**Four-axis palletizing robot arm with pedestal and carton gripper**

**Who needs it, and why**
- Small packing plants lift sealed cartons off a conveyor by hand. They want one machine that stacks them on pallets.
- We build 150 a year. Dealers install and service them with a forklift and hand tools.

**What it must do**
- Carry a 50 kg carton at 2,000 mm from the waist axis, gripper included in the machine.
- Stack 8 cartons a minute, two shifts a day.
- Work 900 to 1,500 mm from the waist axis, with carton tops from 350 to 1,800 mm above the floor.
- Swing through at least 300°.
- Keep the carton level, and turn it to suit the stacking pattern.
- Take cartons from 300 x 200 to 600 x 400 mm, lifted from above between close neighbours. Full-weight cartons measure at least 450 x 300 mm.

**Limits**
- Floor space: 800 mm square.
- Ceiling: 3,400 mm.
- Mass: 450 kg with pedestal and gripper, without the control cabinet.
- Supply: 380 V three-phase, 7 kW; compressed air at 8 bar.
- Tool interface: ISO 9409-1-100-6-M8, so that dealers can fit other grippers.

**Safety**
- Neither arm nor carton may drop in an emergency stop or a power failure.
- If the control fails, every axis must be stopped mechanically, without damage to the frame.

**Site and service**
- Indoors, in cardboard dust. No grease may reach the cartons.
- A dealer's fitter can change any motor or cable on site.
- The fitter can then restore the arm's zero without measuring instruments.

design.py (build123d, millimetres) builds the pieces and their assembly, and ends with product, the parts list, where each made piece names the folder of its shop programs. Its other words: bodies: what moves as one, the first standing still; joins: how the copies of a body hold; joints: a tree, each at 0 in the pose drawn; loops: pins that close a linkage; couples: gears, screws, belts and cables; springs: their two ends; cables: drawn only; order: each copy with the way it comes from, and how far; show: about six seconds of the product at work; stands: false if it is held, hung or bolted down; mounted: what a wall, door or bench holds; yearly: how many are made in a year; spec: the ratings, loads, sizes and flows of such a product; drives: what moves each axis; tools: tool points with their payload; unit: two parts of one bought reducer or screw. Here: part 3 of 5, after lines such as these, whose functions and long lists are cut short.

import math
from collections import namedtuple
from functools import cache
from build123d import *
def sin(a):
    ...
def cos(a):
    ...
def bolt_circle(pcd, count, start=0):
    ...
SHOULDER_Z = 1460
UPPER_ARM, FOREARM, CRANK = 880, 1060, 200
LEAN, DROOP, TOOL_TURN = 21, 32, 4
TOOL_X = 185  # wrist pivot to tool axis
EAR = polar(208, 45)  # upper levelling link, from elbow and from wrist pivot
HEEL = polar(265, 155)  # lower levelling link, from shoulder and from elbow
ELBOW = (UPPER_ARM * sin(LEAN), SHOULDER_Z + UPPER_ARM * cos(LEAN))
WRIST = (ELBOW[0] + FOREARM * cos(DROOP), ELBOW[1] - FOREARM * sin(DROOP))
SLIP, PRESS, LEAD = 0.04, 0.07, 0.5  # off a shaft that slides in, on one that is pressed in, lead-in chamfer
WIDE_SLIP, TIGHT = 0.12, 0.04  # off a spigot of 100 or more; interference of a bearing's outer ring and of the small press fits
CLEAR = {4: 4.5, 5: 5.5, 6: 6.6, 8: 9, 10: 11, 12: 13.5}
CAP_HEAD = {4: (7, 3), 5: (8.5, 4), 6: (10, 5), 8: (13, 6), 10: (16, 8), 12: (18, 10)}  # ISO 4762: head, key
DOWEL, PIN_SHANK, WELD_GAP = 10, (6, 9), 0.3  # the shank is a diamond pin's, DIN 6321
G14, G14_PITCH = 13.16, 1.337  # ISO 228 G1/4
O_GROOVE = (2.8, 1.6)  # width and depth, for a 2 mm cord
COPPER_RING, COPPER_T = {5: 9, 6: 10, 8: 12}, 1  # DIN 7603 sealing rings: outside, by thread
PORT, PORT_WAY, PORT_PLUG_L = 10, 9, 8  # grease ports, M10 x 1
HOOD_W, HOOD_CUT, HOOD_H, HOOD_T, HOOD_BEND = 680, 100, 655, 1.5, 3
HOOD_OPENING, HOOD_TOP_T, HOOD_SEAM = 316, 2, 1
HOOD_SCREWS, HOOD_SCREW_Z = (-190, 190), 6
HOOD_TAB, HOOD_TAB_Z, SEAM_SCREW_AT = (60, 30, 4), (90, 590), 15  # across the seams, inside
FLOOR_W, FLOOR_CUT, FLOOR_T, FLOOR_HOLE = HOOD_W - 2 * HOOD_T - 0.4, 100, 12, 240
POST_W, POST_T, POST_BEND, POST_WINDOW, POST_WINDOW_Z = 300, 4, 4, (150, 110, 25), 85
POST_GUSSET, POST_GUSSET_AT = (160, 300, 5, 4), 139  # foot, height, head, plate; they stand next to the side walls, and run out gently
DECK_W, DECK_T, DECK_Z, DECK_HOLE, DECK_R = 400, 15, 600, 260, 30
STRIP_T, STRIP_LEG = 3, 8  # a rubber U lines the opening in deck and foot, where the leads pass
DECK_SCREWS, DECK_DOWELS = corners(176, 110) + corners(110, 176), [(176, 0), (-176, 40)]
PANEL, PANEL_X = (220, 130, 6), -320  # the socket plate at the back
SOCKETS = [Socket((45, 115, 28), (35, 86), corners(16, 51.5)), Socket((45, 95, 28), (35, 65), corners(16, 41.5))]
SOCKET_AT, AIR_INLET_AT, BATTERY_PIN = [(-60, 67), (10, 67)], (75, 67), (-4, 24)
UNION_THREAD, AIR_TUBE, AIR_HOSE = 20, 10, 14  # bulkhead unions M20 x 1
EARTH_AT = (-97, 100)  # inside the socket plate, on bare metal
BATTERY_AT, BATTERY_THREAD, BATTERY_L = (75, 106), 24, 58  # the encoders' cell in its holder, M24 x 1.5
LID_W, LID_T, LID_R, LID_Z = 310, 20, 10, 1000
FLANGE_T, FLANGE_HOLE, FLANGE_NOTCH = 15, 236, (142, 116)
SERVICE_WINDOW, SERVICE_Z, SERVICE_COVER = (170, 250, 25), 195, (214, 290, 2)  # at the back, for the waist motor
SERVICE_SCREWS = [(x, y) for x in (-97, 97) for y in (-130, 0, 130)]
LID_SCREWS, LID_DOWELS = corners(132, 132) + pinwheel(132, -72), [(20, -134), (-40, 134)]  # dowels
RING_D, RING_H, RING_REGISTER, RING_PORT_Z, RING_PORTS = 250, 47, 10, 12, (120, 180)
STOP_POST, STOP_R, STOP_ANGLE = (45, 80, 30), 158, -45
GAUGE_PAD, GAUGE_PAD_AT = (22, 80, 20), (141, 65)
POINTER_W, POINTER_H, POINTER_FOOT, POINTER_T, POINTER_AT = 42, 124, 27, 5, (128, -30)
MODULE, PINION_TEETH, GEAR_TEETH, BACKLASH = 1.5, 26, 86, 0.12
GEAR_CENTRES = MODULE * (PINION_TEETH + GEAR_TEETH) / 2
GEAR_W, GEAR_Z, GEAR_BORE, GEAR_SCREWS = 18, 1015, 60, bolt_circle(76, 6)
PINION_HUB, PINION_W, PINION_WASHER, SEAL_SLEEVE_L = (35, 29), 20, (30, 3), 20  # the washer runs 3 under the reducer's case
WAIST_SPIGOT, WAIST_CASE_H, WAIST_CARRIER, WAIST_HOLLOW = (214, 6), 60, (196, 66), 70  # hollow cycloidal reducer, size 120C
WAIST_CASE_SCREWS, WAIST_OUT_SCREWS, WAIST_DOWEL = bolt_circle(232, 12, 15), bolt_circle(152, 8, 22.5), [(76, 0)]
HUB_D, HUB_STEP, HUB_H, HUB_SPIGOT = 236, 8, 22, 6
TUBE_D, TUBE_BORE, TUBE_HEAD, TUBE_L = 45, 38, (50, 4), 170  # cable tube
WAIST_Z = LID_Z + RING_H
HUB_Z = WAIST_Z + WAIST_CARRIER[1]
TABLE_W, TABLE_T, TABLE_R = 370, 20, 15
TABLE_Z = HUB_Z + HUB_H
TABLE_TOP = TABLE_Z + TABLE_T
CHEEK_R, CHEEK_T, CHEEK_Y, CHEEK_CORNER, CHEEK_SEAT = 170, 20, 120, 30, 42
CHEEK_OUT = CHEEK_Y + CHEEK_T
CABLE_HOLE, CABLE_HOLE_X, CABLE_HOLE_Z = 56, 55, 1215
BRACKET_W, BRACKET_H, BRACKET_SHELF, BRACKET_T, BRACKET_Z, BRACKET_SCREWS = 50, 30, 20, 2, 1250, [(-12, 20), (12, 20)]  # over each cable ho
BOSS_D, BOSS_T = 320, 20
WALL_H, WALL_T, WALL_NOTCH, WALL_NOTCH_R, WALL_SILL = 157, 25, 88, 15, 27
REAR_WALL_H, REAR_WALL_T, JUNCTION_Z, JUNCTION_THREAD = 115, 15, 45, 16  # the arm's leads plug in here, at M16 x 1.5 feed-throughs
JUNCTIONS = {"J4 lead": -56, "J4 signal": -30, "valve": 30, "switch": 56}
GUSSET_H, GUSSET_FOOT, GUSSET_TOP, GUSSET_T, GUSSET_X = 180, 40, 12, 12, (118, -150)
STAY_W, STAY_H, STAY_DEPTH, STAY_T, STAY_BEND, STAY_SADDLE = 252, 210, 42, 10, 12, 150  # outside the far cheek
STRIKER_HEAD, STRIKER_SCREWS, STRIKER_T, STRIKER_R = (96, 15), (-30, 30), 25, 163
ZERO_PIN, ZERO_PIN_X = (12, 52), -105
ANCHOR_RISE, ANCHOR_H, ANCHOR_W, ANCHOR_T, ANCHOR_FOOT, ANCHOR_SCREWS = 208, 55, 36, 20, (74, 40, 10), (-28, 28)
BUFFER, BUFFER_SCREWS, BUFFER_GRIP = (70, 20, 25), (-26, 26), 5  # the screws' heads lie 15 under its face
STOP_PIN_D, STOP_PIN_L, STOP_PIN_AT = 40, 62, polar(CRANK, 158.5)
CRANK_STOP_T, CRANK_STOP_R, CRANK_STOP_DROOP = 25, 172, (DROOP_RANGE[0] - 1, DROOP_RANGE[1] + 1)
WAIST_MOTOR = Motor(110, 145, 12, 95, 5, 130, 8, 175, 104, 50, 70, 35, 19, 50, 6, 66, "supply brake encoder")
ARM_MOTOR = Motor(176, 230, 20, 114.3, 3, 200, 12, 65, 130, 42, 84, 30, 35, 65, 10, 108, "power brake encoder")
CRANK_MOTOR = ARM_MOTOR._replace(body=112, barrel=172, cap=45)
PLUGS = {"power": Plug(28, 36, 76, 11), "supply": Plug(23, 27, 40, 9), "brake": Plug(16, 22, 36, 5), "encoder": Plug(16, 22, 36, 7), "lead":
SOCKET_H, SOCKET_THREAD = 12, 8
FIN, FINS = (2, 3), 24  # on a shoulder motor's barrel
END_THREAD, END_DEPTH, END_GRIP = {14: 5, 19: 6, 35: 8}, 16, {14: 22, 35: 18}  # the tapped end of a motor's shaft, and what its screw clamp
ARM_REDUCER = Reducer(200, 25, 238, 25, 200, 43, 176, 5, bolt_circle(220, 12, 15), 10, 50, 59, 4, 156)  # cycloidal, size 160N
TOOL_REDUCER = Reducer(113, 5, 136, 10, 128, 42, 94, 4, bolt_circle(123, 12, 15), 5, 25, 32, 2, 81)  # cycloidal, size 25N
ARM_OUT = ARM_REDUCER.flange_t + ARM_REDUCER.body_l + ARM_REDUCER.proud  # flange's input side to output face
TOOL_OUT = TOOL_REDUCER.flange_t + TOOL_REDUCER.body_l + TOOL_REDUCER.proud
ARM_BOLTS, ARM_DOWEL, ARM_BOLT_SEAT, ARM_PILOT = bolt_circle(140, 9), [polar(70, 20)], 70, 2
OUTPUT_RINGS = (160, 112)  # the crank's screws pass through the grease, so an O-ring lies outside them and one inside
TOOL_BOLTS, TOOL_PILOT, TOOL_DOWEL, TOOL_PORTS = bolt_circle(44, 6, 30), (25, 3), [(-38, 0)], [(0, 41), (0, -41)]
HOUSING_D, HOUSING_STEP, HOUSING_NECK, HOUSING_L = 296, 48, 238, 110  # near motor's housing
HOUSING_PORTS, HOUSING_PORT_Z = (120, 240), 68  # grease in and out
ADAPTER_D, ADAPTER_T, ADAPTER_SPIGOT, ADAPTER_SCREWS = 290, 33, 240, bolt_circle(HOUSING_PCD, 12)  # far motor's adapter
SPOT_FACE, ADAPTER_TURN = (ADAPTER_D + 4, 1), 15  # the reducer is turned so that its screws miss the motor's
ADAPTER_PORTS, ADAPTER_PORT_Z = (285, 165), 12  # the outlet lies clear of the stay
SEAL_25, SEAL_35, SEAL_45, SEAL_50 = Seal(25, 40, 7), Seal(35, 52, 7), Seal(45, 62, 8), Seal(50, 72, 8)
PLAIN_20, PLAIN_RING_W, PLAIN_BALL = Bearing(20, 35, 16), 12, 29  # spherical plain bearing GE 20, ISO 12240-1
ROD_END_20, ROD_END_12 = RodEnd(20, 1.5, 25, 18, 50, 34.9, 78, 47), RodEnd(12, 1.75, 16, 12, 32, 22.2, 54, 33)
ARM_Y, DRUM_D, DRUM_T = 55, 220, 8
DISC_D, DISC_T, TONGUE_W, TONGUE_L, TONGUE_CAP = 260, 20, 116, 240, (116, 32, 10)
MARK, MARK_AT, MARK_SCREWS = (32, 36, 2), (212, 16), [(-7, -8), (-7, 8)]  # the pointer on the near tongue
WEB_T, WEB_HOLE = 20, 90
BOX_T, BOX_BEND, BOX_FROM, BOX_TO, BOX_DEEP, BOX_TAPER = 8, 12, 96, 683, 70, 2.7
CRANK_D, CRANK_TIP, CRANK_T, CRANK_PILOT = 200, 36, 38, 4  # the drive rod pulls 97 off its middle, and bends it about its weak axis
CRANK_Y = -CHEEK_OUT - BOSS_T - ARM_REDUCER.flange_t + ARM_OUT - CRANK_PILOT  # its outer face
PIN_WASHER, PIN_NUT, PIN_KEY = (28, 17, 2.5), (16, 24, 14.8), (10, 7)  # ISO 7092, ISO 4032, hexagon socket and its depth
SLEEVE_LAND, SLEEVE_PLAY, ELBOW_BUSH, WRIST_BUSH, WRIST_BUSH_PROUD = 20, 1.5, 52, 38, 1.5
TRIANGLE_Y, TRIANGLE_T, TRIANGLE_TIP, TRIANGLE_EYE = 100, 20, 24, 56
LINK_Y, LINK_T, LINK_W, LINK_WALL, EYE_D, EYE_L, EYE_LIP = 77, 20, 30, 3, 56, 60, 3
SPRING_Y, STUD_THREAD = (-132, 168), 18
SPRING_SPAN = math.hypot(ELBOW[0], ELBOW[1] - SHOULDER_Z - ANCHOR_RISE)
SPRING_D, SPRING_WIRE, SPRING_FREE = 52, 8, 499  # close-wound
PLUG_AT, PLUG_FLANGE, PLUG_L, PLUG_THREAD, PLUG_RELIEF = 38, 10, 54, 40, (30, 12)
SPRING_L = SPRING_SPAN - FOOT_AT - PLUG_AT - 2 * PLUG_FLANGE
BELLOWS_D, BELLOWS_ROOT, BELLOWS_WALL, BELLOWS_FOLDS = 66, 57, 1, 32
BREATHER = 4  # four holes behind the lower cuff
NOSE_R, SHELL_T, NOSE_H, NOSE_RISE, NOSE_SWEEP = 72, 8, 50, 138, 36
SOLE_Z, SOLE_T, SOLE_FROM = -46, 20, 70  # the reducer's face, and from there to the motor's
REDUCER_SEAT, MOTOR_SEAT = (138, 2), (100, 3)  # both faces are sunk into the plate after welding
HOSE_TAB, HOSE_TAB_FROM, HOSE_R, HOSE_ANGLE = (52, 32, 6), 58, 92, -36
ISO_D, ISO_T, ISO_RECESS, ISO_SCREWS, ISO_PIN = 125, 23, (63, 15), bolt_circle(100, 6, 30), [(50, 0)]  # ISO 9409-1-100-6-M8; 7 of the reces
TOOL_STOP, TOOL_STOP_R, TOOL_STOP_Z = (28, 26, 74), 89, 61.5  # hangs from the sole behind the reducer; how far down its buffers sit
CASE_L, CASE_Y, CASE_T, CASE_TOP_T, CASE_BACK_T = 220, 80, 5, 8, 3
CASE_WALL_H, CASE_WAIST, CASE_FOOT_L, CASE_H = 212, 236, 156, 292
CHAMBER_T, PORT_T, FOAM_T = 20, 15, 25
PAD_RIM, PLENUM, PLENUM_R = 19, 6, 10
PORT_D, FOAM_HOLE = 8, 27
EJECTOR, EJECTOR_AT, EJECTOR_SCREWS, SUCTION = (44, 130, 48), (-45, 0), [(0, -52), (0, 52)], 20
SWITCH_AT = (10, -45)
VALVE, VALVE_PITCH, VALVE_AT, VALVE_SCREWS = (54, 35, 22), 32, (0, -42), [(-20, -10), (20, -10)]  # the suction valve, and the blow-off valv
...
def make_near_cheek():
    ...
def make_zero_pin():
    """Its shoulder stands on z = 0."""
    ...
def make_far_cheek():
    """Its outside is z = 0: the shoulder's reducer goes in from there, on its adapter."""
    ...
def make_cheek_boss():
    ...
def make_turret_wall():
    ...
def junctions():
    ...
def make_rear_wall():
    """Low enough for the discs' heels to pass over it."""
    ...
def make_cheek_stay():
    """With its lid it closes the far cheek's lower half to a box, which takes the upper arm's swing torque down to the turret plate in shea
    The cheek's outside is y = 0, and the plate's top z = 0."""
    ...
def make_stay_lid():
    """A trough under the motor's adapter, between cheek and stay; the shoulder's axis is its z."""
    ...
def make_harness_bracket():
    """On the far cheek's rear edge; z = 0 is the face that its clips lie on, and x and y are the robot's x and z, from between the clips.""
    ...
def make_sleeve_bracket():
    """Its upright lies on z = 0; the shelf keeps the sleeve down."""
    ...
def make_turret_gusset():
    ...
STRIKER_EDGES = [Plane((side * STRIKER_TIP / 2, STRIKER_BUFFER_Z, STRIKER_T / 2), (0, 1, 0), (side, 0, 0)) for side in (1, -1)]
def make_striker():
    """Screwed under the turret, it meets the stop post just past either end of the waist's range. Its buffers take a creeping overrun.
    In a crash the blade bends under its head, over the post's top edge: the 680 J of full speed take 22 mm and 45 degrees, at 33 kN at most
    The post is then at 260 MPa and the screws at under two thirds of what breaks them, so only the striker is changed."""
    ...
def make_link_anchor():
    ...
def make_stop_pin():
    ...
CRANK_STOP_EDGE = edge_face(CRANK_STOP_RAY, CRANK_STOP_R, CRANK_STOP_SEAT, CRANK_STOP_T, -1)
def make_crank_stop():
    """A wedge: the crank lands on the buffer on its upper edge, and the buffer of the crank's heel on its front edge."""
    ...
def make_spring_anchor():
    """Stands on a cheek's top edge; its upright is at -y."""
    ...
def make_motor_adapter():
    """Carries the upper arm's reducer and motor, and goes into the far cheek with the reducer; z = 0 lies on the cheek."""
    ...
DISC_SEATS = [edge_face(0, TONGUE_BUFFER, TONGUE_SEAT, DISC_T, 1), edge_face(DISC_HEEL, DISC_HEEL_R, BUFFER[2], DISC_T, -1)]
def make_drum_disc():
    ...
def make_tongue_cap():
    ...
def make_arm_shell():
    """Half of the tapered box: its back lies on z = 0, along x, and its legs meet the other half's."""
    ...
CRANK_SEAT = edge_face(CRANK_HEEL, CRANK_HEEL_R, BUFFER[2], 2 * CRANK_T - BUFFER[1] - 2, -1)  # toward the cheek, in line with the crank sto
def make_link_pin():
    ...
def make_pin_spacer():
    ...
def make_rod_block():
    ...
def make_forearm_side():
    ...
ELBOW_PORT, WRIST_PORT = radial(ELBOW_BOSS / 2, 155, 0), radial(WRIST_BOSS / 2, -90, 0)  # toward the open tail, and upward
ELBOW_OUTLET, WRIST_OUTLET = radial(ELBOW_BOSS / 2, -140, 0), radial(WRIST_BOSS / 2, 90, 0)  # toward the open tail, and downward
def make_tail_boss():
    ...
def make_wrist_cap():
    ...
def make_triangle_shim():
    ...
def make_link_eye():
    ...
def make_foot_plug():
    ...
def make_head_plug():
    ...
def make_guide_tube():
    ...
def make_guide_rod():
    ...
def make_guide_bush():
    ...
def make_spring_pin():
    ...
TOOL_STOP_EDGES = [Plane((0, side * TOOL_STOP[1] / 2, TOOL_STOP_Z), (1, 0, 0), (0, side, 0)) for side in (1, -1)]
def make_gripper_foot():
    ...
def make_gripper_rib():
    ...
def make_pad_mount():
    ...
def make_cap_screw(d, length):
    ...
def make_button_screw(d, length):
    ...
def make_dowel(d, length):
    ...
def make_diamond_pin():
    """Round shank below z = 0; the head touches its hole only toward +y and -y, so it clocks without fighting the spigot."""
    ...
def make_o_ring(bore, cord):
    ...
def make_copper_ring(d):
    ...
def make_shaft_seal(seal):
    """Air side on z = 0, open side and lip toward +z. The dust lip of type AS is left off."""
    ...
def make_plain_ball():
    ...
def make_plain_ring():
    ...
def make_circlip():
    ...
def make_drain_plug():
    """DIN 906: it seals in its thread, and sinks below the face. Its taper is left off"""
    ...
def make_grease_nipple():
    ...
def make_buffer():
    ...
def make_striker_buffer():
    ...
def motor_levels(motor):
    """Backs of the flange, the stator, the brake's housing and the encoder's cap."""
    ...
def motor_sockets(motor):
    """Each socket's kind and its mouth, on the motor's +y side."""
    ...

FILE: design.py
def make_motor_stator(motor):
    flange, body, rear, cap = motor_levels(motor)
    journal = motor.shaft + 6
    with BuildPart() as housing:
        with BuildSketch(top(body)):
            RectangleRounded(motor.frame - 4, motor.frame - 4, motor.frame / 9)
            with Locations(*motor_holes(motor)):  # room for the screws
                Circle(motor.bolt + 1, mode=Mode.SUBTRACT)
            with PolarLocations(motor.pcd / 2, 4, 45):
                Rectangle(motor.frame, 2 * motor.bolt + 2, align=(Align.MIN, Align.CENTER), mode=Mode.SUBTRACT)
        extrude(amount=motor.body)
        with BuildSketch(top(flange)):
            Rectangle(motor.frame, motor.frame)
            Circle(motor.corner / 2, mode=Mode.INTERSECT)
        extrude(amount=motor.flange)
        Cylinder((motor.pilot - SLIP) / 2, motor.pilot_h, align=UP)
        revolve(half_section([(motor.cap_d - 10, 8), (motor.cap_d, motor.cap - 8), (motor.barrel, motor.rear)], start=cap, lead=motor.frame / 90), Axis.Z)
        with Locations(top(rear + 3)), PolarLocations(motor.barrel / 2 - 2, 4, 45):  # tie-bolt lugs
            Cylinder(motor.frame / 30, motor.rear - 3, align=UP)
        if motor.frame == ARM_MOTOR.frame:
            with Locations(top(rear + 3)), PolarLocations(motor.barrel / 2, FINS, 180 / FINS):
                Box(2 * FIN[0], FIN[1], motor.rear - 6, align=UP)
        for kind, mouth in motor_sockets(motor).items():
            with Locations(mouth):
                Cylinder(PLUGS[kind].thread / 2, SOCKET_H + 4, align=DOWN)
        drill(top(0), motor_holes(motor), CLEAR[motor.bolt], motor.flange)
        drill(top(motor.pilot_h), [(0, 0)], journal + 0.1, motor.pilot_h - rear + 4)
        drill(top(flange), [(0, 0)], motor.rotor + 2, motor.body - 4)
        drill(top(body - 4), [(0, 0)], 0.8 * motor.barrel, motor.rear - 10)
        drill(top(rear - 2), [(0, 0)], motor.cap_d - 16, motor.cap - 6)
    return housing.part


def make_motor_rotor(motor):
    flange, body, rear, _ = motor_levels(motor)
    shoulder, journal = motor.pilot_h + 1, motor.shaft + 6
    steps = [(journal, body - rear + 8), (motor.rotor, motor.body - 8), (journal, shoulder - flange + 2), (motor.shaft, motor.shaft_l - shoulder)]
    with BuildPart() as rotor:
        revolve(half_section(steps, start=rear - 2), Axis.Z)
        with BuildSketch(Plane.YZ):  # its key, DIN 6885
            with Locations((0, (motor.shaft_l + shoulder) / 2)):
                SlotOverall(motor.shaft_l - shoulder - 8, motor.key, rotation=90)
        extrude(amount=keyway_depth(motor) - 0.3)
        drill(top(motor.shaft_l), [(0, 0)], END_THREAD[motor.shaft], END_DEPTH)
    return rotor.part


def make_motor_brake(motor):
    """Coil body, armature and pressure plate; the friction disc runs between them."""
    length, d = motor.rear - 10, 0.8 * motor.barrel
    return turned([(d, length - 16), (d - 12, 10), (d, 6)], [(motor.shaft + 7, length)], motor_levels(motor)[1] - 4 - length, 0)


def make_motor_encoder(motor):
    d = motor.cap_d - 16
    return turned([(d - 4, 2), (d - 14, 4), (d, 8)], start=motor_levels(motor)[2] - 18, lead=0)


@cache
def make_plug(kind):
    """Keyed round plug with its coupling nut; its socket's mouth is on z = 0."""
    thread, d, length, cable = PLUGS[kind]
    outside = [(d, SOCKET_THREAD + 8), (d - 4, 0.6 * length - 8), (d - 1, 0.25 * length), (cable + 5, 0.15 * length)]
    with BuildPart() as plug:
        revolve(half_section(outside, start=-SOCKET_THREAD), Axis.Z)
        drill(UNDERSIDE.offset(SOCKET_THREAD), [(0, 0)], thread, SOCKET_THREAD)
        drill(top(length), [(0, 0)], cable + 0.5, 0.15 * length)
    return plug.part


# ================================================================ Bought: cycloidal reducers
def reducer_length(r):
    return r.flange_t + r.body_l + r.proud


def o_ring_bore(r):
    return round((r.spigot + r.carrier) / 2 - r.cord)


def spigot_room(r):
    """Depth of the register that takes a reducer's spigot: it squeezes the O-ring by a fifth."""
    return r.spigot_l + r.cord / 10


def make_reducer_case(r):
    """Pin housing with its two main bearings; z = 0 is the flange's input side."""
    band = r.flange_t + r.body_l - 14
    inside = [(r.carrier + 0.2, r.spigot_l + 4), (r.carrier + 8.2, band + 0.2), (r.carrier + 0.2, 9.8)]
    with BuildPart() as case:
        revolve(half_section([(r.spigot - WIDE_SLIP, r.spigot_l), (r.flange, r.flange_t), (r.body - WIDE_SLIP, r.body_l)], inside, -r.spigot_l), Axis.Z)
        drill(top(r.flange_t), r.screws, CLEAR[r.bolt], r.flange_t)
        if r == TOOL_REDUCER:  # flutes for the screws' heads
            drill(top(r.flange_t + r.body_l), r.screws, 2 * r.bolt + 2, r.body_l)
        groove(top(-r.spigot_l), o_ring_bore(r), o_ring_bore(r) + 2.6 * r.cord, 0.7 * r.cord)
    return case.part


def make_reducer_carrier(r, through_bolted=False):
    length, band = reducer_length(r), r.flange_t + r.body_l - 14
    face, back = top(length), UNDERSIDE.offset(r.spigot_l - 2)
    with BuildPart() as carrier:
        revolve(half_section([(r.carrier, r.spigot_l + 2.1), (r.carrier + 8, band), (r.carrier - WIDE_SLIP, r.proud + 9.9)], start=2 - r.spigot_l), Axis.Z)
        drill(back, [(0, 0)], r.sleeve + 4, r.spigot_l + 0.45 * r.sleeve + 4)
        drill(back, [(0, 0)], r.sleeve / 2 + 0.1, r.spigot_l + r.gear_tip + 6)
        if r == TOOL_REDUCER:
            drill(face, TOOL_BOLTS, 8, 15)
            drill(face, TOOL_DOWEL, DOWEL, 14)
            seat(face, [(0, 0)], TOOL_PILOT[0], TOOL_PILOT[1] + 1)
            drill(face, [(0, 0)], PORT, length - r.gear_tip)  # its drain
        else:
            drill(face, under(ARM_DOWEL), DOWEL, 14)
            drill(face, ARM_BOLTS, *((CLEAR[12], ARM_BOLT_SEAT) if through_bolted else (12, 26)))
        if through_bolted:
            drill(back, ARM_BOLTS, 20, length + r.spigot_l - 2 - ARM_BOLT_SEAT)
            for bore in OUTPUT_RINGS:
                groove(top(length - O_GROOVE[1]), bore, bore + 2 * O_GROOVE[0], O_GROOVE[1])
    return carrier.part


def make_input_gear(r, motor, standoff):
    """The reducer's sun gear on its keyed sleeve; standoff: from the motor's face to the reducer's z = 0."""
    start, socket = motor.pilot_h + 1 - standoff, motor.shaft_l - motor.pilot_h
    tip, bolt = r.gear_tip, END_THREAD[motor.shaft]
    with BuildPart() as gear:
        revolve(half_section([(r.sleeve, socket + 4), (r.sleeve / 2, tip - start - socket - 4)], start=start), Axis.Z)
        drill(UNDERSIDE.offset(-start), [(0, 0)], motor.shaft, socket)
        drill(top(tip), [(0, 0)], CLEAR[bolt], tip - start)
        if sunk := tip + standoff - motor.shaft_l - END_GRIP[motor.shaft]:
            drill(top(tip), [(0, 0)], CAP_HEAD[bolt][0] + 1, sunk)
        with Locations(top(start)):
            Box(keyway_depth(motor), motor.key, socket, align=(Align.MIN, Align.CENTER, Align.MIN), mode=Mode.SUBTRACT)
    return gear.part


def make_waist_case():
    d, spigot = WAIST_CARRIER[0], WAIST_SPIGOT[1]
    with BuildPart() as case:
        revolve(half_section([(WAIST_SPIGOT[0] - WIDE_SLIP, spigot), (RING_D - 2, WAIST_CASE_H)], [(d + 0.2, spigot + 10), (d + 12.2, WAIST_CASE_H - 20), (d + 0.2, 10)], -spigot), Axis.Z)
        drill(top(WAIST_CASE_H), WAIST_CASE_SCREWS, CLEAR[10], WAIST_CASE_H)
        drill(top(WAIST_CASE_H), bolt_circle(RING_D + 10, 12), 24, WAIST_CASE_H)
        groove(top(-(spigot + O_GROOVE[0]) / 2), WAIST_SPIGOT[0] - 2 * O_GROOVE[1], WAIST_SPIGOT[0], O_GROOVE[0])
    return case.part


def make_waist_carrier():
    d, height = WAIST_CARRIER
    with BuildPart() as carrier:
        revolve(half_section([(d, 8.1), (d + 12, WAIST_CASE_H - 20.2), (d, height - WAIST_CASE_H + 10.1)], [(WAIST_HOLLOW, 13.9), (WAIST_HOLLOW + 8.2, 12.2), (WAIST_HOLLOW, height - 28.1)], 2), Axis.Z)
        drill(top(height), WAIST_OUT_SCREWS, 12, 22)
        drill(top(height), WAIST_DOWEL, DOWEL, 14)
    return carrier.part


def make_waist_input():
    """Hollow centre gear of the reducer, with a flange for the wheel that drives it."""
    seat_z = GEAR_Z + GEAR_W - WAIST_Z
    with BuildPart() as hollow:
        revolve(half_section([(GEAR_BORE - SLIP, 8), (92, 12), (WAIST_HOLLOW - 0.1, 4 - seat_z), (WAIST_HOLLOW + 8, 12), (WAIST_HOLLOW - 0.1, 28 + seat_z)], [(TUBE_D + 5, 64)], seat_z - 8), Axis.Z)
        drill(top(seat_z + 12), GEAR_SCREWS, 6, 12)
    return hollow.part


# ================================================================ Bought: air, sockets, sleeves
def make_panel_socket(kind):
    (width, height, depth), cutout, screws = kind
    with BuildPart() as socket:
        with BuildSketch():
            RectangleRounded(width, height, 5)
        extrude(amount=5)
        Box(width - 2, cutout[1] + 6, depth, align=UP)
        Box(cutout[0] - 4, cutout[1] - 4, 20, align=DOWN)
        with Locations(top(depth)):
            Box(*cutout, 14, align=DOWN, mode=Mode.SUBTRACT)
        drill(top(5), screws, CLEAR[4], 5)
    return socket.part


def make_union(outlet):
    with BuildPart() as union:
        revolve(half_section([(17, 10), (UNION_THREAD, 14), (18, 22)], [(outlet + 0.2, 8), (AIR_TUBE - 2, 26), (AIR_TUBE + 0.2, 12)], -24), Axis.Z)
        with BuildSketch():
            RegularPolygon(12, 6, major_radius=False)
            Circle(8, mode=Mode.SUBTRACT)
        extrude(amount=7)
    return union.part


THROUGH_MOUTHS = [top(4 + SOCKET_H), UNDERSIDE.offset(REAR_WALL_T + SOCKET_H)]
COIL_MOUTH, SWITCH_MOUTH = Plane((COIL_AT, 0, VALVE[2] - 1 + SOCKET_H)), top(44 + SOCKET_H)


def make_feed_through():
    """An M12 socket at each end; its hexagon lies on z = 0."""
    end = (PLUGS["signal"].thread, SOCKET_H)
    with BuildPart() as socket:
        revolve(half_section([end, (JUNCTION_THREAD, REAR_WALL_T + 4), end], start=-REAR_WALL_T - SOCKET_H, lead=0), Axis.Z)
        with BuildSketch():
            RegularPolygon(9.5, 6, major_radius=False)
        extrude(amount=4)
    return socket.part


def make_battery_holder():
    """The cell slides out when the cap is unscrewed."""
    return turned([(BATTERY_THREAD - 3, BATTERY_L - 10), (BATTERY_THREAD, 10), (32, 3), (27, 14)], start=-BATTERY_L)


def make_hose_clamp():
    """Mounting face on z = 0; the hose runs along x."""
    length, height, t = CLAMP
    with BuildPart() as clamp:
        with Locations((0, t / 2, 0)):
            Box(length, height, t, align=(Align.CENTER, Align.MAX, Align.MIN))
        drill(Plane.YZ.offset(length / 2), [(0, VALVE[2] / 2)], AIR_HOSE, length)
        drill(top(t), [CLAMP_SCREW], 4, t)
    return clamp.part

def make_valve():
    """Two seat valves in one block. Mounting face on z = 0; their common supply at +x, an outlet for each at -y, and their coils at -x."""
    length, height, t = VALVE
    outlets = [(Plane((x, -height / 2 - VALVE_PITCH, t / 2), z_dir=(0, -1, 0)), tube) for x, tube in ((0, AIR_TUBE), (BLOW_OUTLET, BLOW_TUBE))]
    with BuildPart() as valve:
        with Locations((0, -VALVE_PITCH / 2)):
            Box(length, height + VALVE_PITCH, t, align=UP)
        with Locations((-length / 2, 0, 1), (-length / 2, -VALVE_PITCH, 1)):
            Box(40, height - 6, t - 2, align=(Align.MAX, Align.CENTER, Align.MIN))
        with Locations(COIL_MOUTH):
            Cylinder(PLUGS["signal"].thread / 2, SOCKET_H, align=DOWN)
        for port, tube in [(Plane((length / 2, 0, t / 2), z_dir=(1, 0, 0)), AIR_HOSE), *outlets]:
            with Locations(port):
                Cylinder(tube / 2 + 3, 20, align=UP)
            drill(port.offset(20), [(0, 0)], tube + 0.2, 12)
        drill(top(t), VALVE_SCREWS, 4, t)
    return valve.part


def make_ejector():
    width, length, height = EJECTOR
    with BuildPart() as ejector:
        Box(width, length, 8, align=UP)
        Box(width, length - 46, height, align=UP)
        with Locations((0, -20, height)):  # silencer
            Cylinder(16, 70, align=UP)
        for port, tube in ((EJECTOR_INLET, AIR_TUBE), (BLOW_INLET, BLOW_TUBE)):
            with Locations((*port, height)):
                Cylinder(tube / 2 + 3, 20, align=UP)
            drill(top(height + 20), [port], tube + 0.2, 16)
        drill(UNDERSIDE, [(0, 0)], SUCTION, 25)
        groove(top(0), SUCTION + 3, SUCTION + 3 + 2 * O_GROOVE[0], O_GROOVE[1])
        drill(top(8), EJECTOR_SCREWS, CLEAR[5], 8)
    return ejector.part


def make_vacuum_switch():
    with BuildPart() as switch:
        revolve(half_section([(G14, 10), (18, 44), (PLUGS["signal"].thread, SOCKET_H)], start=-10), Axis.Z)
        with BuildSketch():
            RegularPolygon(9.5, 6, major_radius=False)
        extrude(amount=8)
    return switch.part


def make_check_valve():
    """Its head is shut in between the two plates, and props them against the vacuum."""
    shank, head = PORT_T - PLENUM, PLENUM - 0.1
    with BuildPart() as valve:
        revolve(half_section([(PORT_D + TIGHT, shank), (PORT_D + 4, head)], [(5, 5), (3, shank + head - 5)], lead=0), Axis.Z)
        with Locations(top(shank + head)):
            Box(PORT_D + 4, 3, head - 2, align=DOWN, mode=Mode.SUBTRACT)
    return valve.part


def make_grommet(hole, t, bore):
    lip = (hole + 2 * GROMMET_LIP[0], GROMMET_LIP[1])
    return turned([lip, (hole, t), lip], [(bore, t + 2 * lip[1])], -lip[1])


def make_tube_grommet():
    """Sits on the cable tube's head, and grips the bundle that hangs from it."""
    return turned([TUBE_GROMMET], [(0.97 * TUBE_HEAD[0], TUBE_HEAD[1]), (2 * BUNDLE_R + LEADS["J2 power"].d, TUBE_GROMMET[1] - TUBE_HEAD[1])])


def entry(lead):
    """Where a lead passes the post's window, as the socket plate sees it."""
    return 0.7 * SOCKET_AT[lead.socket - 1][0] + lead.u, POST_WINDOW_Z + lead.v


def make_entry_grommet():
    """Fills the post's window and grips each lead, so that the waist's twist stops short of the sockets."""
    grow, lip = GROMMET_LIP
    with BuildPart() as block:
        for z, t, more in ((0, lip, grow), (-POST_T, POST_T, 0), (-POST_T - lip, lip, grow)):
            with BuildSketch(top(z)), Locations((0, POST_WINDOW_Z)):
                RectangleRounded(POST_WINDOW[0] + 2 * more, POST_WINDOW[1] + 2 * more, POST_WINDOW[2] + more)
            extrude(amount=t)
        for at, d in [(entry(lead), lead.d) for lead in LEADS.values()] + [(AIR_ENTRY, AIR_TUBE)]:
            drill(top(lip), [at], d, POST_T + 2 * lip)
    return block.part


def make_edge_strip():
    """Its legs grip deck and foot together; z = 0 is the joint between them."""
    with BuildPart() as strip:
        for z, t, grow in ((-DECK_T - STRIP_T, STRIP_T, STRIP_LEG), (-DECK_T, 2 * DECK_T, 0), (DECK_T, STRIP_T, STRIP_LEG)):
            with BuildSketch(top(z)):
                RectangleRounded(DECK_HOLE + 2 * grow, DECK_HOLE + 2 * grow, DECK_R + grow)
                RectangleRounded(DECK_HOLE - 2 * STRIP_T, DECK_HOLE - 2 * STRIP_T, DECK_R - STRIP_T, mode=Mode.SUBTRACT)
            extrude(amount=t)
    return strip.part


def make_earth_terminal():
    """Its ring lies on z = 0, its barrel points to -y."""
    with BuildPart() as terminal:
        with BuildSketch():
            Circle(6)
            Rectangle(6, 14, align=(Align.CENTER, Align.MAX))
            Circle(3.2, mode=Mode.SUBTRACT)
        extrude(amount=1)
        barrel = Plane((0, -25, 3.6), z_dir=(0, -1, 0))
        with Locations(barrel):
            Cylinder(3.5, 14, align=DOWN)
        drill(barrel, [(0, 0)], 5.2, 8)
    return terminal.part


def make_spring():
    end = (PLUG_THREAD, PLUG_L - PLUG_FLANGE + 2)
    return turned([(SPRING_D, SPRING_L)], [end, (SPRING_D - 2 * SPRING_WIRE, SPRING_L - 2 * end[1]), end], lead=0)


def make_bellows():
    length, cuff = SPRING_L + 2 * PLUG_FLANGE, SPRING_D / 2
    fold = (length - 2 * PLUG_FLANGE - 4) / BELLOWS_FOLDS
    folds = [((BELLOWS_D if k % 2 else BELLOWS_ROOT) / 2 - BELLOWS_WALL, PLUG_FLANGE + 2 + k * fold / 2) for k in range(2 * BELLOWS_FOLDS + 1)]
    inner = [(cuff, 0), (cuff, PLUG_FLANGE), *folds, (cuff, length - PLUG_FLANGE), (cuff, length)]
    with BuildPart() as bellows:
        with BuildSketch(Plane.XZ):
            Polygon(*[(r + BELLOWS_WALL, z) for r, z in inner], *inner[::-1], align=None)
        revolve(axis=Axis.Z)
        for angle in (45, 135, 225, 315):
            drill(radial(BELLOWS_D / 2, angle, PLUG_FLANGE + 2 + fold / 4), [(0, 0)], BREATHER, BELLOWS_D / 2 - cuff)
    return bellows.part


def make_hose_clip():
    d = SPRING_D + 2 * BELLOWS_WALL
    with BuildPart() as clip:
        revolve(half_section([(d + 1.6, 8)], [(d, 8)], 1, 0), Axis.Z)
        with Locations((-d / 2 - 4, 0, 5)):
            Cylinder(3.8, 20, rotation=(90, 0, 0))
    return clip.part


def wrap(stations):
    """A creased cloth sleeve through stations (plane, half width, half height)."""
    def skin(wall):
        creases = lambda k, j, a: 1 + 0.09 * sin(97 * j + 140 * k) * (a > TIED and k > 0)
        return [Face(Wire.make_polygon([plane.from_local_coords(((a * creases(k, j, a) - wall) * cos(30 * j + 15), (b * creases(k, j, a) - wall) * sin(30 * j + 15))) for j in range(12)]))
                for k, (plane, a, b) in enumerate(stations)]
    with BuildPart() as cloth:
        loft(skin(0), ruled=True)
        loft(skin(1), ruled=True, mode=Mode.SUBTRACT)
    return cloth.part


def sleeve_path(points):
    """It starts square to the face that it comes out of."""
    points = [Vector(*p) for p in points]
    start = max((Vector(1, 0, 0), Vector(0, 1, 0), Vector(0, -1, 0)), key=(points[1] - points[0]).dot)
    return Edge.make_spline(points, [start, points[-1] - points[-2]])


def wrap_along(points, radii):
    path = sleeve_path(points)
    places = [path.location_at(k / (len(radii) - 1)) for k in range(len(radii))]
    return wrap([(Plane(place), r, r) for place, r in zip(places, radii)])


def make_near_sleeve():
    return wrap_along(NEAR_LOOP, (22, 20, 25, 21, 23, 21, 25, 24, 22, 24))


def make_far_sleeve():
    return wrap_along(FAR_LOOP, (22, 20, 21, 24, 22, 24, 21, 23, 22, 25, 24, 26))


def make_elbow_sleeve_cloth():
    return wrap_along(ELBOW_LOOP, (18, 18, 18, 18, 18, 20, 22, 21, 19, 21, 19, 18))


def make_harness_sleeve():
    """Packs the leads and the air tube in their clips."""
    return wrap([(Plane((x, 0, CLIP_H), (0, 1, 0), (1, 0, 0)), CLIP_D / 2, CLIP_D / 2) for x in (-HARNESS_SLEEVE_L / 2, HARNESS_SLEEVE_L / 2)])


def make_wrist_pouch():
    return wrap_along(WRIST_LOOP, (16, 17, 26, 32, 30, 26, 20))


def link_wrap(stations):
    return wrap([(Plane((x, WRAP_Y, -sag), (0, 1, 0), (1, 0, 0)), TIED + 3.5 * (sag > 0), TIED + 2 * (sag > 0) + 1.3 * sag) for x, sag in stations])


def make_upper_wrap():
    return link_wrap(UPPER_WRAP)


def make_lower_wrap():
    return link_wrap(LOWER_WRAP)


def make_sleeve_clip():
    """P-clip: its tab lies on z = 0, and the sleeve runs along x."""
    with BuildPart() as clip:
        with BuildSketch(Plane.YZ):
            Rectangle(CLIP_TAB + 8, 2, align=Align.MIN)
            with Locations((0, CLIP_H)):
                Circle(CLIP_H)
                Circle(CLIP_D / 2, mode=Mode.SUBTRACT)
        extrude(amount=7.5, both=True)
        drill(top(2), [(0, CLIP_TAB)], CLEAR[5], 2)
    return clip.part


def make_cable_tie():
    with BuildPart() as tie:
        with BuildSketch(Plane.YZ):
            for grow, mode in ((1.3, Mode.ADD), (0, Mode.SUBTRACT)):
                RegularPolygon(TIED + grow, 12, rotation=15, mode=mode)
        extrude(amount=TIE_W / 2, both=True)
    return tie.part


# ================================================================ Places
X, Y, Z = Vector(1, 0, 0), Vector(0, 1, 0), Vector(0, 0, 1)
FLIP = Rot(180, 0, 0)


def facing(point, way, x_way=X):
    return Location(Plane(point, x_way, way))


def near(x, y, z):
    """A piece's z points to the near side, its y up."""
    return facing((x, y, z), -Y)


def far(x, y, z):
    return facing((x, y, z), Y)


def spots(frame, points, z, turn=Location()):
    return [frame * Pos(x, y, z) * turn for x, y in points]


def both_ends(frame, y):
    return [frame * near(0, -y, 0), frame * far(0, y, 0)]


def plug_place(frame, motor, kind):
    return frame * Location(motor_sockets(motor)[kind])


def halfway(place):
    return [place, Rot(0, 0, 180) * place]


PANEL_AT = facing((PANEL_X, 0, FLOOR_T), -X, -Y)
EARTH_PLACE, ENTRY_AT = PANEL_AT * Pos(*EARTH_AT, -1) * Rot(0, 180, 0), facing((-POST_W / 2, 0, FLOOR_T), -X, -Y)
SERVICE_AT = Pos(0, 0, DECK_Z + DECK_T) * Location(COLUMN_BACK)
LID_AT, WAIST_AT, TABLE_AT = Pos(0, 0, LID_Z - LID_T), Pos(0, 0, WAIST_Z), Pos(0, 0, TABLE_Z)
WAIST_MOTOR_AT = LID_AT * Pos(-GEAR_CENTRES, 0, 0)
PINION_AT = WAIST_MOTOR_AT * Pos(0, 0, WAIST_MOTOR.pilot_h + 1)
PINION_TOP = PINION_AT * Pos(0, 0, PINION_HUB[1] + PINION_W)
GEAR_TURN = Rot(0, 0, 180 / GEAR_TEETH)
STRIKER_AT = Rot(0, 0, STOP_ANGLE + 180) * facing((STRIKER_R - STRIKER_T / 2, 0, TABLE_Z), X, -Y)
STRIKER_BUFFERS_AT = [STRIKER_AT * Location(edge) for edge in STRIKER_EDGES]
SHOULDER_AT, ELBOW_AT, WRIST_AT = Pos(0, 0, SHOULDER_Z), Pos(ELBOW[0], 0, ELBOW[1]), Pos(WRIST[0], 0, WRIST[1])
ARM_AT, CRANK_AT, FORE_AT = SHOULDER_AT * Rot(0, LEAN - 90, 0), SHOULDER_AT * Rot(0, DROOP, 0), ELBOW_AT * Rot(0, DROOP, 0)
BOSS_OUT = CHEEK_OUT + BOSS_T
J2_STANDOFF = CHEEK_T - SPOT_FACE[1] + ADAPTER_T
FAR_CHEEK_AT, J2_OUT_AT = [frame * near(0, CHEEK_Y, 0) for frame in (SHOULDER_AT, ARM_AT)]
J2_CASE_AT = FAR_CHEEK_AT * Rot(0, 0, ADAPTER_TURN)
J3_CASE_AT, J3_OUT_AT = [frame * far(0, -BOSS_OUT - ARM_REDUCER.flange_t, 0) for frame in (SHOULDER_AT, CRANK_AT)]
HOUSING_AT, ADAPTER_AT = SHOULDER_AT * near(0, -BOSS_OUT, 0), SHOULDER_AT * far(0, CHEEK_OUT - SPOT_FACE[1], 0)
J2_MOTOR_AT, J3_MOTOR_AT = SHOULDER_AT * near(0, CHEEK_Y + J2_STANDOFF, 0) * Rot(0, 0, 90), SHOULDER_AT * far(0, -BOSS_OUT - HOUSING_L, 0)
WEB_AT, CRANK_PLATE_AT = ARM_AT * far(0, CHEEK_Y - ARM_OUT + ARM_PILOT - WEB_T, 0), CRANK_AT * near(0, CRANK_Y + CRANK_T, 0)
SHELL_AT = Pos(BOX_FROM, 0, -BOX_DEEP) * Rot(0, -BOX_TAPER, 0)
WALL_AT, REAR_WALL_AT = facing((CHEEK_R - WALL_T, 0, TABLE_TOP), X, Y), facing((REAR_WALL_T - CHEEK_R, 0, TABLE_TOP), -X, -Y)
THROUGHS_AT, JUNCTION_UNION_AT = dict(zip(JUNCTIONS, spots(REAR_WALL_AT, junctions(), REAR_WALL_T))), REAR_WALL_AT * Pos(0, JUNCTION_Z, REAR_WALL_T)
JUNCTION_PLUGS_AT = {name: [at * Location(mouth) for mouth in THROUGH_MOUTHS] for name, at in THROUGHS_AT.items()}  # outside, inside
BRACKETS_AT = [near(CABLE_HOLE_X, y, BRACKET_Z) for y in (-CHEEK_OUT, CHEEK_Y)]
DISCS_AT, CRANK_STOP_AT = [ARM_AT * near(0, y, 0) for y in (-ARM_Y, ARM_Y + DISC_T)], SHOULDER_AT * near(0, CRANK_STOP_T - CHEEK_Y, 0)
MARK_PLACE = DISCS_AT[0] * Pos(*MARK_AT, DISC_T)
BUFFERS_AT = [*[at * Location(face) for at in DISCS_AT for face in DISC_SEATS], CRANK_STOP_AT * Location(CRANK_STOP_EDGE), CRANK_PLATE_AT * Location(CRANK_SEAT)]
BOSSES_AT = [FORE_AT * far(x, 0, 0) for x in (0, FOREARM)]
ANCHORS_AT = halfway(Pos(0, -CHEEK_Y - CHEEK_T / 2, SHOULDER_Z + CHEEK_R))
CRANK_PIN_AT, TAIL_AT = CRANK_AT * Pos(-CRANK, 0, 0), FORE_AT * Pos(-CRANK, 0, 0)
ROD_AT = Pos(CRANK_PIN_AT.position) * Rot(0, LEAN, 0)
ROD_ENDS_AT = [ROD_AT, ROD_AT * Pos(0, 0, UPPER_ARM) * FLIP]  # +z runs into the rod
HEEL_AT, TOE_AT = [frame * Pos(HEEL[0], 0, HEEL[1]) for frame in (SHOULDER_AT, ELBOW_AT)]
APEX_AT, EAR_AT = [frame * Pos(EAR[0], 0, EAR[1]) for frame in (ELBOW_AT, WRIST_AT)]
LOWER_AT, UPPER_AT = HEEL_AT * Rot(0, LEAN - 90, 0), APEX_AT * Rot(0, DROOP, 0)
EYES_AT = [frame * far(x, LINK_Y, 0) * Rot(0, 0, turn) for frame, length in ((LOWER_AT, UPPER_ARM), (UPPER_AT, FOREARM)) for x, turn in ((0, 0), (length, 180))]
LINK_PINS_AT = [HEEL_AT, TOE_AT, APEX_AT]
HARNESS_BRACKET_AT = near(HARNESS_AT[0], HARNESS_Y + CLIP_H, HARNESS_AT[1])
GRIPS_AT = [HARNESS_BRACKET_AT * Rot(0, 0, HARNESS_SLANT), LOWER_AT * far(HARNESS_ON_LINK[0], HARNESS_Y - CLIP_H, HARNESS_ON_LINK[1])]
CLIPS_AT = [ELBOW_AT * far(x, TRIANGLE_Y + TRIANGLE_T, CLIP_Z) for x in CLIP_X] + [at * Pos(x, 0, 0) for at in GRIPS_AT for x in HARNESS_CLIPS]
EYE_MIDDLE = EYE_LIP + PLAIN_RING_W / 2
LINK_RING = (LINK_Y + EYE_MIDDLE - PLAIN_20.w / 2, LINK_Y + EYE_MIDDLE + PLAIN_20.w / 2)  # the faces of a link bearing's ball
PIN_NUTS_AT = [*[at * near(0, LINK_RING[0], 0) for at in LINK_PINS_AT], EAR_AT * far(0, LINK_RING[1], 0), CRANK_PIN_AT * far(0, ROD_END_20.ball_w / 2, 0)]
SPRING_LEAN = math.degrees(math.asin(ELBOW[0] / SPRING_SPAN))
SPRINGS_AT = [Pos(0, y, SHOULDER_Z + ANCHOR_RISE) * Rot(0, SPRING_LEAN, 0) for y in SPRING_Y]
SPRING_ENDS_AT = [end for foot in SPRINGS_AT for end in (foot, foot * Pos(0, 0, SPRING_SPAN) * FLIP)]  # +z runs into the spring
BALL_Y = ROD_END_12.ball_w / 2
SOLE_AT = WRIST_AT * Pos(TOOL_X, 0, SOLE_Z)
J4_CASE_AT, J4_MOTOR_AT = SOLE_AT * FLIP, SOLE_AT * Pos(0, 0, SOLE_T) * FLIP * Rot(0, 0, 90)
HOSE_TAB_AT = WRIST_AT * Pos(TOOL_X, 0, NOSE_H) * Rot(0, 0, HOSE_ANGLE)
TOOL_STOP_AT = SOLE_AT * Pos(-TOOL_STOP_R, 0, -REDUCER_SEAT[1]) * FLIP
TOOL_BUFFERS_AT = [TOOL_STOP_AT * Location(edge) for edge in TOOL_STOP_EDGES]
TOOL_AT = SOLE_AT * Pos(0, 0, -TOOL_OUT - ISO_T) * Rot(0, 0, TOOL_TURN)
CHAMBER_AT = TOOL_AT * Pos(0, 0, -CASE_H - CHAMBER_T)
PORTS_AT = CHAMBER_AT * Pos(0, 0, -PORT_T)
FOAM_AT = PORTS_AT * Pos(0, 0, -FOAM_T)
VALVE_PLACE, EJECTOR_PLACE = TOOL_AT * near(VALVE_AT[0], CASE_Y, VALVE_AT[1]), CHAMBER_AT * Pos(*EJECTOR_AT, CHAMBER_T)
CLAMP_PLACE, SWITCH_PLACE = TOOL_AT * near(CLAMP_AT[0], CASE_Y, CLAMP_AT[1]), CHAMBER_AT * Pos(*SWITCH_AT, CHAMBER_T)
GRIPPER_PLUGS_AT = {"valve": VALVE_PLACE * Location(COIL_MOUTH), "switch": SWITCH_PLACE * Location(SWITCH_MOUTH)}
J4_OUT_AT, BATTERY_PLACE = J4_CASE_AT * Rot(0, 0, -TOOL_TURN), PANEL_AT * Pos(*BATTERY_AT, PANEL[2])
WRIST_CAPS_AT = [WRIST_AT * near(0, -NOSE_R, 0), WRIST_AT * far(0, NOSE_R + WRIST_BUSH_PROUD, 0)]
GREASE_PORTS = [frame * Location(radial(d / 2, angle, z)) for frame, d, angles, z in ((Pos(0, 0, LID_Z), RING_D, RING_PORTS, RING_PORT_Z), (HOUSING_AT, HOUSING_NECK, HOUSING_PORTS, HOUSING_PORT_Z),
                                                                                    (ADAPTER_AT, ADAPTER_D, ADAPTER_PORTS, ADAPTER_PORT_Z)) for angle in angles] + spots(SOLE_AT, TOOL_PORTS, SOLE_T)
# The upright reducers are filled until grease shows at the plug above them, in the waist's hub and in the wrist's sole; each has a drain below.
NIPPLES_AT = GREASE_PORTS[::2] + [at * Location(port) for at, port in zip(BOSSES_AT, (ELBOW_PORT, WRIST_PORT))]
DRAINS_AT = GREASE_PORTS[1::2] + [Pos(0, 0, HUB_Z) * Location(HUB_PORT), J4_OUT_AT * Pos(0, 0, TOOL_OUT - TOOL_PILOT[1] - 1)] + [at * Location(port) for at, port in zip(BOSSES_AT, (ELBOW_OUTLET, WRIST_OUTLET))]
LARGE_MOTORS = [(WAIST_MOTOR_AT, WAIST_MOTOR), (J2_MOTOR_AT, ARM_MOTOR), (J3_MOTOR_AT, CRANK_MOTOR)]

if __name__ == "__main__":
    cap, button = make_cap_screw, make_button_screw
    post_half, post_gusset = make_post_half(), make_post_gusset()
    hood_top, hood_tab, pin_washer = make_hood_top(), make_hood_tab(), sleeve(*PIN_WASHER, 0)
    turret_gusset, buffer, striker_buffer, grommet = make_turret_gusset(), make_buffer(), make_striker_buffer(), make_grommet(CABLE_HOLE, CHEEK_T, CABLE_HOLE - 12)
    bracket, feed_through, plain_ring, plain_ball = make_sleeve_bracket(), make_feed_through(), make_plain_ring(), make_plain_ball()
    arm_case, nipple, drain = make_reducer_case(ARM_REDUCER), make_grease_nipple(), make_drain_plug()
    disc, tongue_cap, shell, rod_block = make_drum_disc(), make_tongue_cap(), make_arm_shell(), make_rod_block()
    side, tail_boss, wrist_cap, sleeve_clip, harness_sleeve = make_forearm_side(), make_tail_boss(), make_wrist_cap(), make_sleeve_clip(), make_harness_sleeve()
    shim, eye, circlip, link_pin, spacer, tie = make_triangle_shim(), make_link_eye(), make_circlip(), make_link_pin(), make_pin_spacer(), make_cable_tie()
    anchor, spring, spring_pin, bellows, clip = make_spring_anchor(), make_spring(), make_spring_pin(), make_bellows(), make_hose_clip()
    foot_plug, head_plug, guide_tube, guide_rod, guide_bush = make_foot_plug(), make_head_plug(), make_guide_tube(), make_guide_rod(), make_guide_bush()
    foot, rib, mount, check_valve = make_gripper_foot(), make_gripper_rib(), make_pad_mount(), make_check_valve()
    assembly = Compound(children=[
        Location() * make_floor_plate(),  # Floor plate-1
        *[at * post_half for at in halfway(Pos(0, 0, FLOOR_T))],  # Post half
        *[Rot(0, 0, 90 * k) * near(POST_W / 2, y + POST_GUSSET[3] / 2, FLOOR_T) * post_gusset for k in range(4) for y in (-POST_GUSSET_AT, POST_GUSSET_AT)],  # Post gusset
        Pos(0, 0, DECK_Z - DECK_T) * make_deck(),  # Deck-1
        PANEL_AT * make_socket_plate(),  # Socket plate-1
        PANEL_AT * Pos(*SOCKET_AT[0], PANEL[2]) * make_panel_socket(SOCKETS[0]),  # Panel socket-1
        PANEL_AT * Pos(*SOCKET_AT[1], PANEL[2]) * make_panel_socket(SOCKETS[1]),  # Signal socket-1
        *[at * cap(4, 10) for at in spots(PANEL_AT, socket_screws(), PANEL[2] + 5)],  # Socket screw
        PANEL_AT * Pos(*AIR_INLET_AT, PANEL[2]) * make_union(AIR_TUBE),  # Air inlet-1
        BATTERY_PLACE * make_battery_holder(),  # Encoder battery-1
        EARTH_PLACE * Pos(0, 0, -1) * sleeve(11, 6.4, 1, 0),  # Earth washer-1
        EARTH_PLACE * make_earth_terminal(),  # Earth terminal-1
        EARTH_PLACE * Pos(0, 0, 1) * cap(6, 8),  # Earth screw-1
        ENTRY_AT * make_entry_grommet(),  # Entry grommet-1
        Location() * make_hood_front(),  # Hood front-1
        Rot(0, 0, 180) * make_hood_rear(),  # Hood rear-1
        *[at * hood_top for at in halfway(Pos(0, 0, HOOD_H - HOOD_TOP_T))],  # Hood top
        *[Location(face) * Pos(0, 0, -HOOD_T - HOOD_TAB[2]) * hood_tab for face in seams(0)],  # Hood tab
        *[Location(face) * button(4, 6) for face in seams(-SEAM_SCREW_AT)],  # Seam screw, thread lock
        *[Location(radial(HOOD_W / 2, angle, HOOD_SCREW_Z)) * Pos(0, at) * button(6, 12) for angle in (90, 180) for at in HOOD_SCREWS],  # Hood screw, thread lock
        Pos(0, 0, DECK_Z) * make_base_foot(),  # Base foot-1
        Pos(0, 0, DECK_Z) * make_edge_strip(),  # Edge strip-1
        Pos(0, 0, DECK_Z + DECK_T) * make_column_front(),  # Column front-1
        Pos(0, 0, DECK_Z + DECK_T) * make_column_back(),  # Column back-1
        SERVICE_AT * make_service_cover(),  # Service cover-1
        *[at * button(5, 8) for at in spots(SERVICE_AT, SERVICE_SCREWS, SERVICE_COVER[2])],  # Service screw, thread lock
        LID_AT * Pos(0, 0, -FLANGE_T) * make_column_flange(),  # Column flange-1
        *[at * cap(12, 30) for at in spots(Location(), DECK_SCREWS, DECK_Z + DECK_T)],  # Base screw
        *[at * make_dowel(DOWEL, 28) for at in spots(Location(), DECK_DOWELS, DECK_Z - 14)],  # Base dowel
        LID_AT * make_lid(),  # Lid-1
        *[at * cap(10, 35) for at in spots(LID_AT, LID_SCREWS, LID_T)],  # Lid screw
        *[at * make_dowel(8, 28) for at in spots(LID_AT, LID_DOWELS, -14)],  # Lid dowel
        Pos(0, 0, LID_Z) * make_waist_ring(),  # Waist ring-1
        Rot(0, 0, STOP_ANGLE) * facing((STOP_R - STOP_POST[2] / 2, 0, LID_Z + STOP_POST[1] / 2), X, Y) * make_stop_post(),  # Stop post-1
        Pos(*GAUGE_PAD_AT, LID_Z) * make_gauge_pad(),  # Gauge pad-1
        Pos(*POINTER_AT, LID_Z) * make_zero_pointer(),  # Zero pointer-1
        *[at * cap(5, 16) for at in spots(LID_AT, pointer_screws(), LID_T + POINTER_T)],  # Pointer screw
        WAIST_MOTOR_AT * make_motor_stator(WAIST_MOTOR),  # J1 motor stator-1

        WAIST_MOTOR_AT * make_motor_rotor(WAIST_MOTOR),  # J1 motor rotor-1
        WAIST_MOTOR_AT * make_motor_brake(WAIST_MOTOR),  # J1 brake-1
        WAIST_MOTOR_AT * make_motor_encoder(WAIST_MOTOR),  # J1 encoder-1
        *[at * cap(8, 20) for at in spots(WAIST_MOTOR_AT, motor_holes(WAIST_MOTOR), -WAIST_MOTOR.flange, FLIP)],  # J1 motor screw
        PINION_AT * Pos(0, 0, LEAD) * make_shaft_seal(SEAL_45),  # Pinion seal-1
        Pos(0, 0, LID_Z - SEAL_45.w - LEAD) * make_shaft_seal(SEAL_45),  # Tube seal-1
        PINION_AT * make_waist_pinion(),  # Waist pinion-1
        PINION_TOP * make_pinion_washer(),  # Pinion washer-1
        PINION_AT * make_seal_sleeve(),  # Seal sleeve-1
        PINION_TOP * Pos(0, 0, PINION_WASHER[1]) * make_copper_ring(6),  # Pinion sealing ring-1
        PINION_TOP * Pos(0, 0, PINION_WASHER[1] + COPPER_T) * cap(6, 20),  # Pinion screw, thread lock-1
        Pos(0, 0, GEAR_Z) * GEAR_TURN * make_waist_gear(),  # Waist gear-1
        *[at * cap(6, 30) for at in spots(GEAR_TURN, GEAR_SCREWS, GEAR_Z, FLIP)],  # Gear screw, thread lock
        WAIST_AT * make_waist_case(),  # J1 reducer case-1
        WAIST_AT * make_waist_carrier(),  # J1 reducer carrier-1
        WAIST_AT * GEAR_TURN * make_waist_input(),  # J1 reducer input-1
        WAIST_AT * Pos(0, 0, -WAIST_SPIGOT[1] / 2) * make_o_ring(WAIST_SPIGOT[0] - 3.5, 2),  # J1 O-ring-1
        *[at * cap(10, 75) for at in spots(WAIST_AT, WAIST_CASE_SCREWS, WAIST_CASE_H)],  # J1 case screw
        *[at * nipple for at in NIPPLES_AT],  # Grease nipple
        *[at * drain for at in DRAINS_AT],  # Drain plug
        Pos(0, 0, HUB_Z) * make_waist_hub(),  # Waist hub-1
        Pos(0, 0, HUB_Z - HUB_SPIGOT / 2) * make_o_ring(WAIST_HOLLOW - 3.5, 2),  # Hub O-ring-1
        TABLE_AT * Pos(0, 0, HUB_SPIGOT) * make_cable_tube(),  # Cable tube-1
        TABLE_AT * Pos(0, 0, HUB_SPIGOT) * make_tube_grommet(),  # Tube grommet-1
        *[Pos(*WAIST_DOWEL[0], z) * turn * make_diamond_pin() for z, turn in ((HUB_Z, FLIP), (TABLE_Z, Location()))],  # Hub pin
        *[at * cap(12, 60) for at in spots(TABLE_AT, WAIST_OUT_SCREWS, TABLE_T)],  # Turret screw, thread lock
        TABLE_AT * make_turret_plate(),  # Turret plate-1
        SHOULDER_AT * near(0, -CHEEK_Y, 0) * make_near_cheek(),  # Near cheek-1
        SHOULDER_AT * near(0, CHEEK_OUT, 0) * make_far_cheek(),  # Far cheek-1
        SHOULDER_AT * near(0, -CHEEK_OUT, 0) * make_cheek_boss(),  # Cheek boss-1
        WALL_AT * make_turret_wall(),  # Turret wall-1
        REAR_WALL_AT * make_rear_wall(),  # Rear wall-1
        THROUGHS_AT["J4 lead"] * feed_through,  # Power feed-through-1
        THROUGHS_AT["J4 signal"] * feed_through,  # Encoder feed-through-1
        THROUGHS_AT["valve"] * feed_through,  # Valve feed-through-1
        THROUGHS_AT["switch"] * feed_through,  # Signal feed-through-1
        JUNCTION_UNION_AT * make_union(AIR_TUBE),  # Junction union-1
        *[at * make_plug("lead") for at in JUNCTION_PLUGS_AT["J4 lead"]],  # Junction power plug
        *[at * make_plug("signal") for at in JUNCTION_PLUGS_AT["J4 signal"]],  # Junction encoder plug
        *[at * make_plug("signal") for at in JUNCTION_PLUGS_AT["valve"]],  # Junction valve plug
        *[at * make_plug("signal") for at in JUNCTION_PLUGS_AT["switch"]],  # Junction signal plug
        *[at * bracket for at in BRACKETS_AT],  # Sleeve bracket
        *[at * cap(5, 10) for place in BRACKETS_AT for at in spots(place, BRACKET_SCREWS, BRACKET_T)],  # Bracket screw, thread lock
        *[facing((x + GUSSET_T / 2, -CHEEK_OUT, TABLE_TOP), -X, -Y) * turret_gusset for x in GUSSET_X],  # Turret gusset
        Pos(0, CHEEK_OUT, TABLE_TOP) * make_cheek_stay(),  # Cheek stay-1
        SHOULDER_AT * near(0, CHEEK_OUT + STAY_DEPTH - STAY_T, 0) * make_stay_lid(),  # Stay lid-1
        HARNESS_BRACKET_AT * make_harness_bracket(),  # Harness bracket-1
        FAR_CHEEK_AT * make_link_anchor(),  # Link anchor-1
        FAR_CHEEK_AT * Pos(*STOP_PIN_AT, 1) * make_stop_pin(),  # Stop pin-1
        CRANK_STOP_AT * make_crank_stop(),  # Crank stop-1
        STRIKER_AT * make_striker(),  # Striker-1
        *[at * cap(10, 25) for at in spots(TABLE_AT, striker_screws(), -STRIKER_HEAD[1], FLIP)],  # Striker screw, thread lock
        *[at * striker_buffer for at in STRIKER_BUFFERS_AT],  # Striker buffer
        *[at * buffer for at in BUFFERS_AT],  # Buffer
        *[at * Pos(x, 0, BUFFER_GRIP) * cap(5, 16) for at in BUFFERS_AT for x in BUFFER_SCREWS],  # Buffer screw, thread lock
        Pos(ZERO_PIN_X, -CHEEK_Y - CHEEK_T / 2, SHOULDER_Z + CHEEK_R) * make_zero_pin(),  # Zero pin-1
        *[near(CABLE_HOLE_X, y, CABLE_HOLE_Z) * grommet for y in (-CHEEK_Y, CHEEK_OUT)],  # Grommet
        J2_CASE_AT * arm_case,  # Shoulder reducer case-1
        J3_CASE_AT * arm_case,  # Crank reducer case-1
        J2_OUT_AT * make_reducer_carrier(ARM_REDUCER),  # Shoulder reducer carrier-1
        J3_OUT_AT * make_reducer_carrier(ARM_REDUCER, through_bolted=True),  # Crank reducer carrier-1
        FAR_CHEEK_AT * Rot(0, 0, 90) * make_input_gear(ARM_REDUCER, ARM_MOTOR, J2_STANDOFF),  # J2 input gear-1
        J3_CASE_AT * make_input_gear(ARM_REDUCER, CRANK_MOTOR, HOUSING_L - ARM_REDUCER.flange_t),  # J3 input gear-1
        *[at * Pos(0, 0, ARM_MOTOR.shaft_l + END_GRIP[ARM_MOTOR.shaft]) * make_copper_ring(8) for at in (J2_MOTOR_AT, J3_MOTOR_AT)],  # Input sealing ring
        *[at * Pos(0, 0, ARM_MOTOR.shaft_l + END_GRIP[ARM_MOTOR.shaft] + COPPER_T) * cap(8, 30) for at in (J2_MOTOR_AT, J3_MOTOR_AT)],  # Input screw, thread lock
        *[at * Pos(0, 0, 0.4 * ARM_REDUCER.cord - spigot_room(ARM_REDUCER)) * make_o_ring(o_ring_bore(ARM_REDUCER), ARM_REDUCER.cord) for at in (J2_CASE_AT, J3_CASE_AT)],  # Shoulder O-ring
        *[at * cap(10, 45) for at in spots(J2_CASE_AT, ARM_REDUCER.screws, ARM_REDUCER.flange_t)],  # J2 case screw
        *[at * cap(10, 40) for at in spots(J3_CASE_AT, ARM_REDUCER.screws, 0, FLIP)],  # J3 case screw
        *[at * cap(12, 40) for at in spots(J2_OUT_AT, ARM_BOLTS, ARM_OUT - ARM_PILOT + WEB_T)],  # J2 output screw, thread lock
        J3_OUT_AT * Pos(0, 0, ARM_OUT - O_GROOVE[1] / 2) * make_o_ring(OUTPUT_RINGS[0], 2),  # Outer crank O-ring-1
        J3_OUT_AT * Pos(0, 0, ARM_OUT - O_GROOVE[1] / 2) * make_o_ring(OUTPUT_RINGS[1], 2),  # Inner crank O-ring-1
        *[at * cap(12, 90) for at in spots(J3_OUT_AT, ARM_BOLTS, ARM_OUT - ARM_BOLT_SEAT, FLIP)],  # J3 output screw, thread lock
        *[at * Pos(*under(ARM_DOWEL)[0], ARM_OUT - 14) * make_dowel(DOWEL, 28) for at in (J2_OUT_AT, J3_OUT_AT)],  # Output dowel
        ADAPTER_AT * make_motor_adapter(),  # Motor adapter-1
        *[at * cap(10, 50) for at in spots(ADAPTER_AT, ADAPTER_SCREWS, ADAPTER_T)],  # Adapter screw
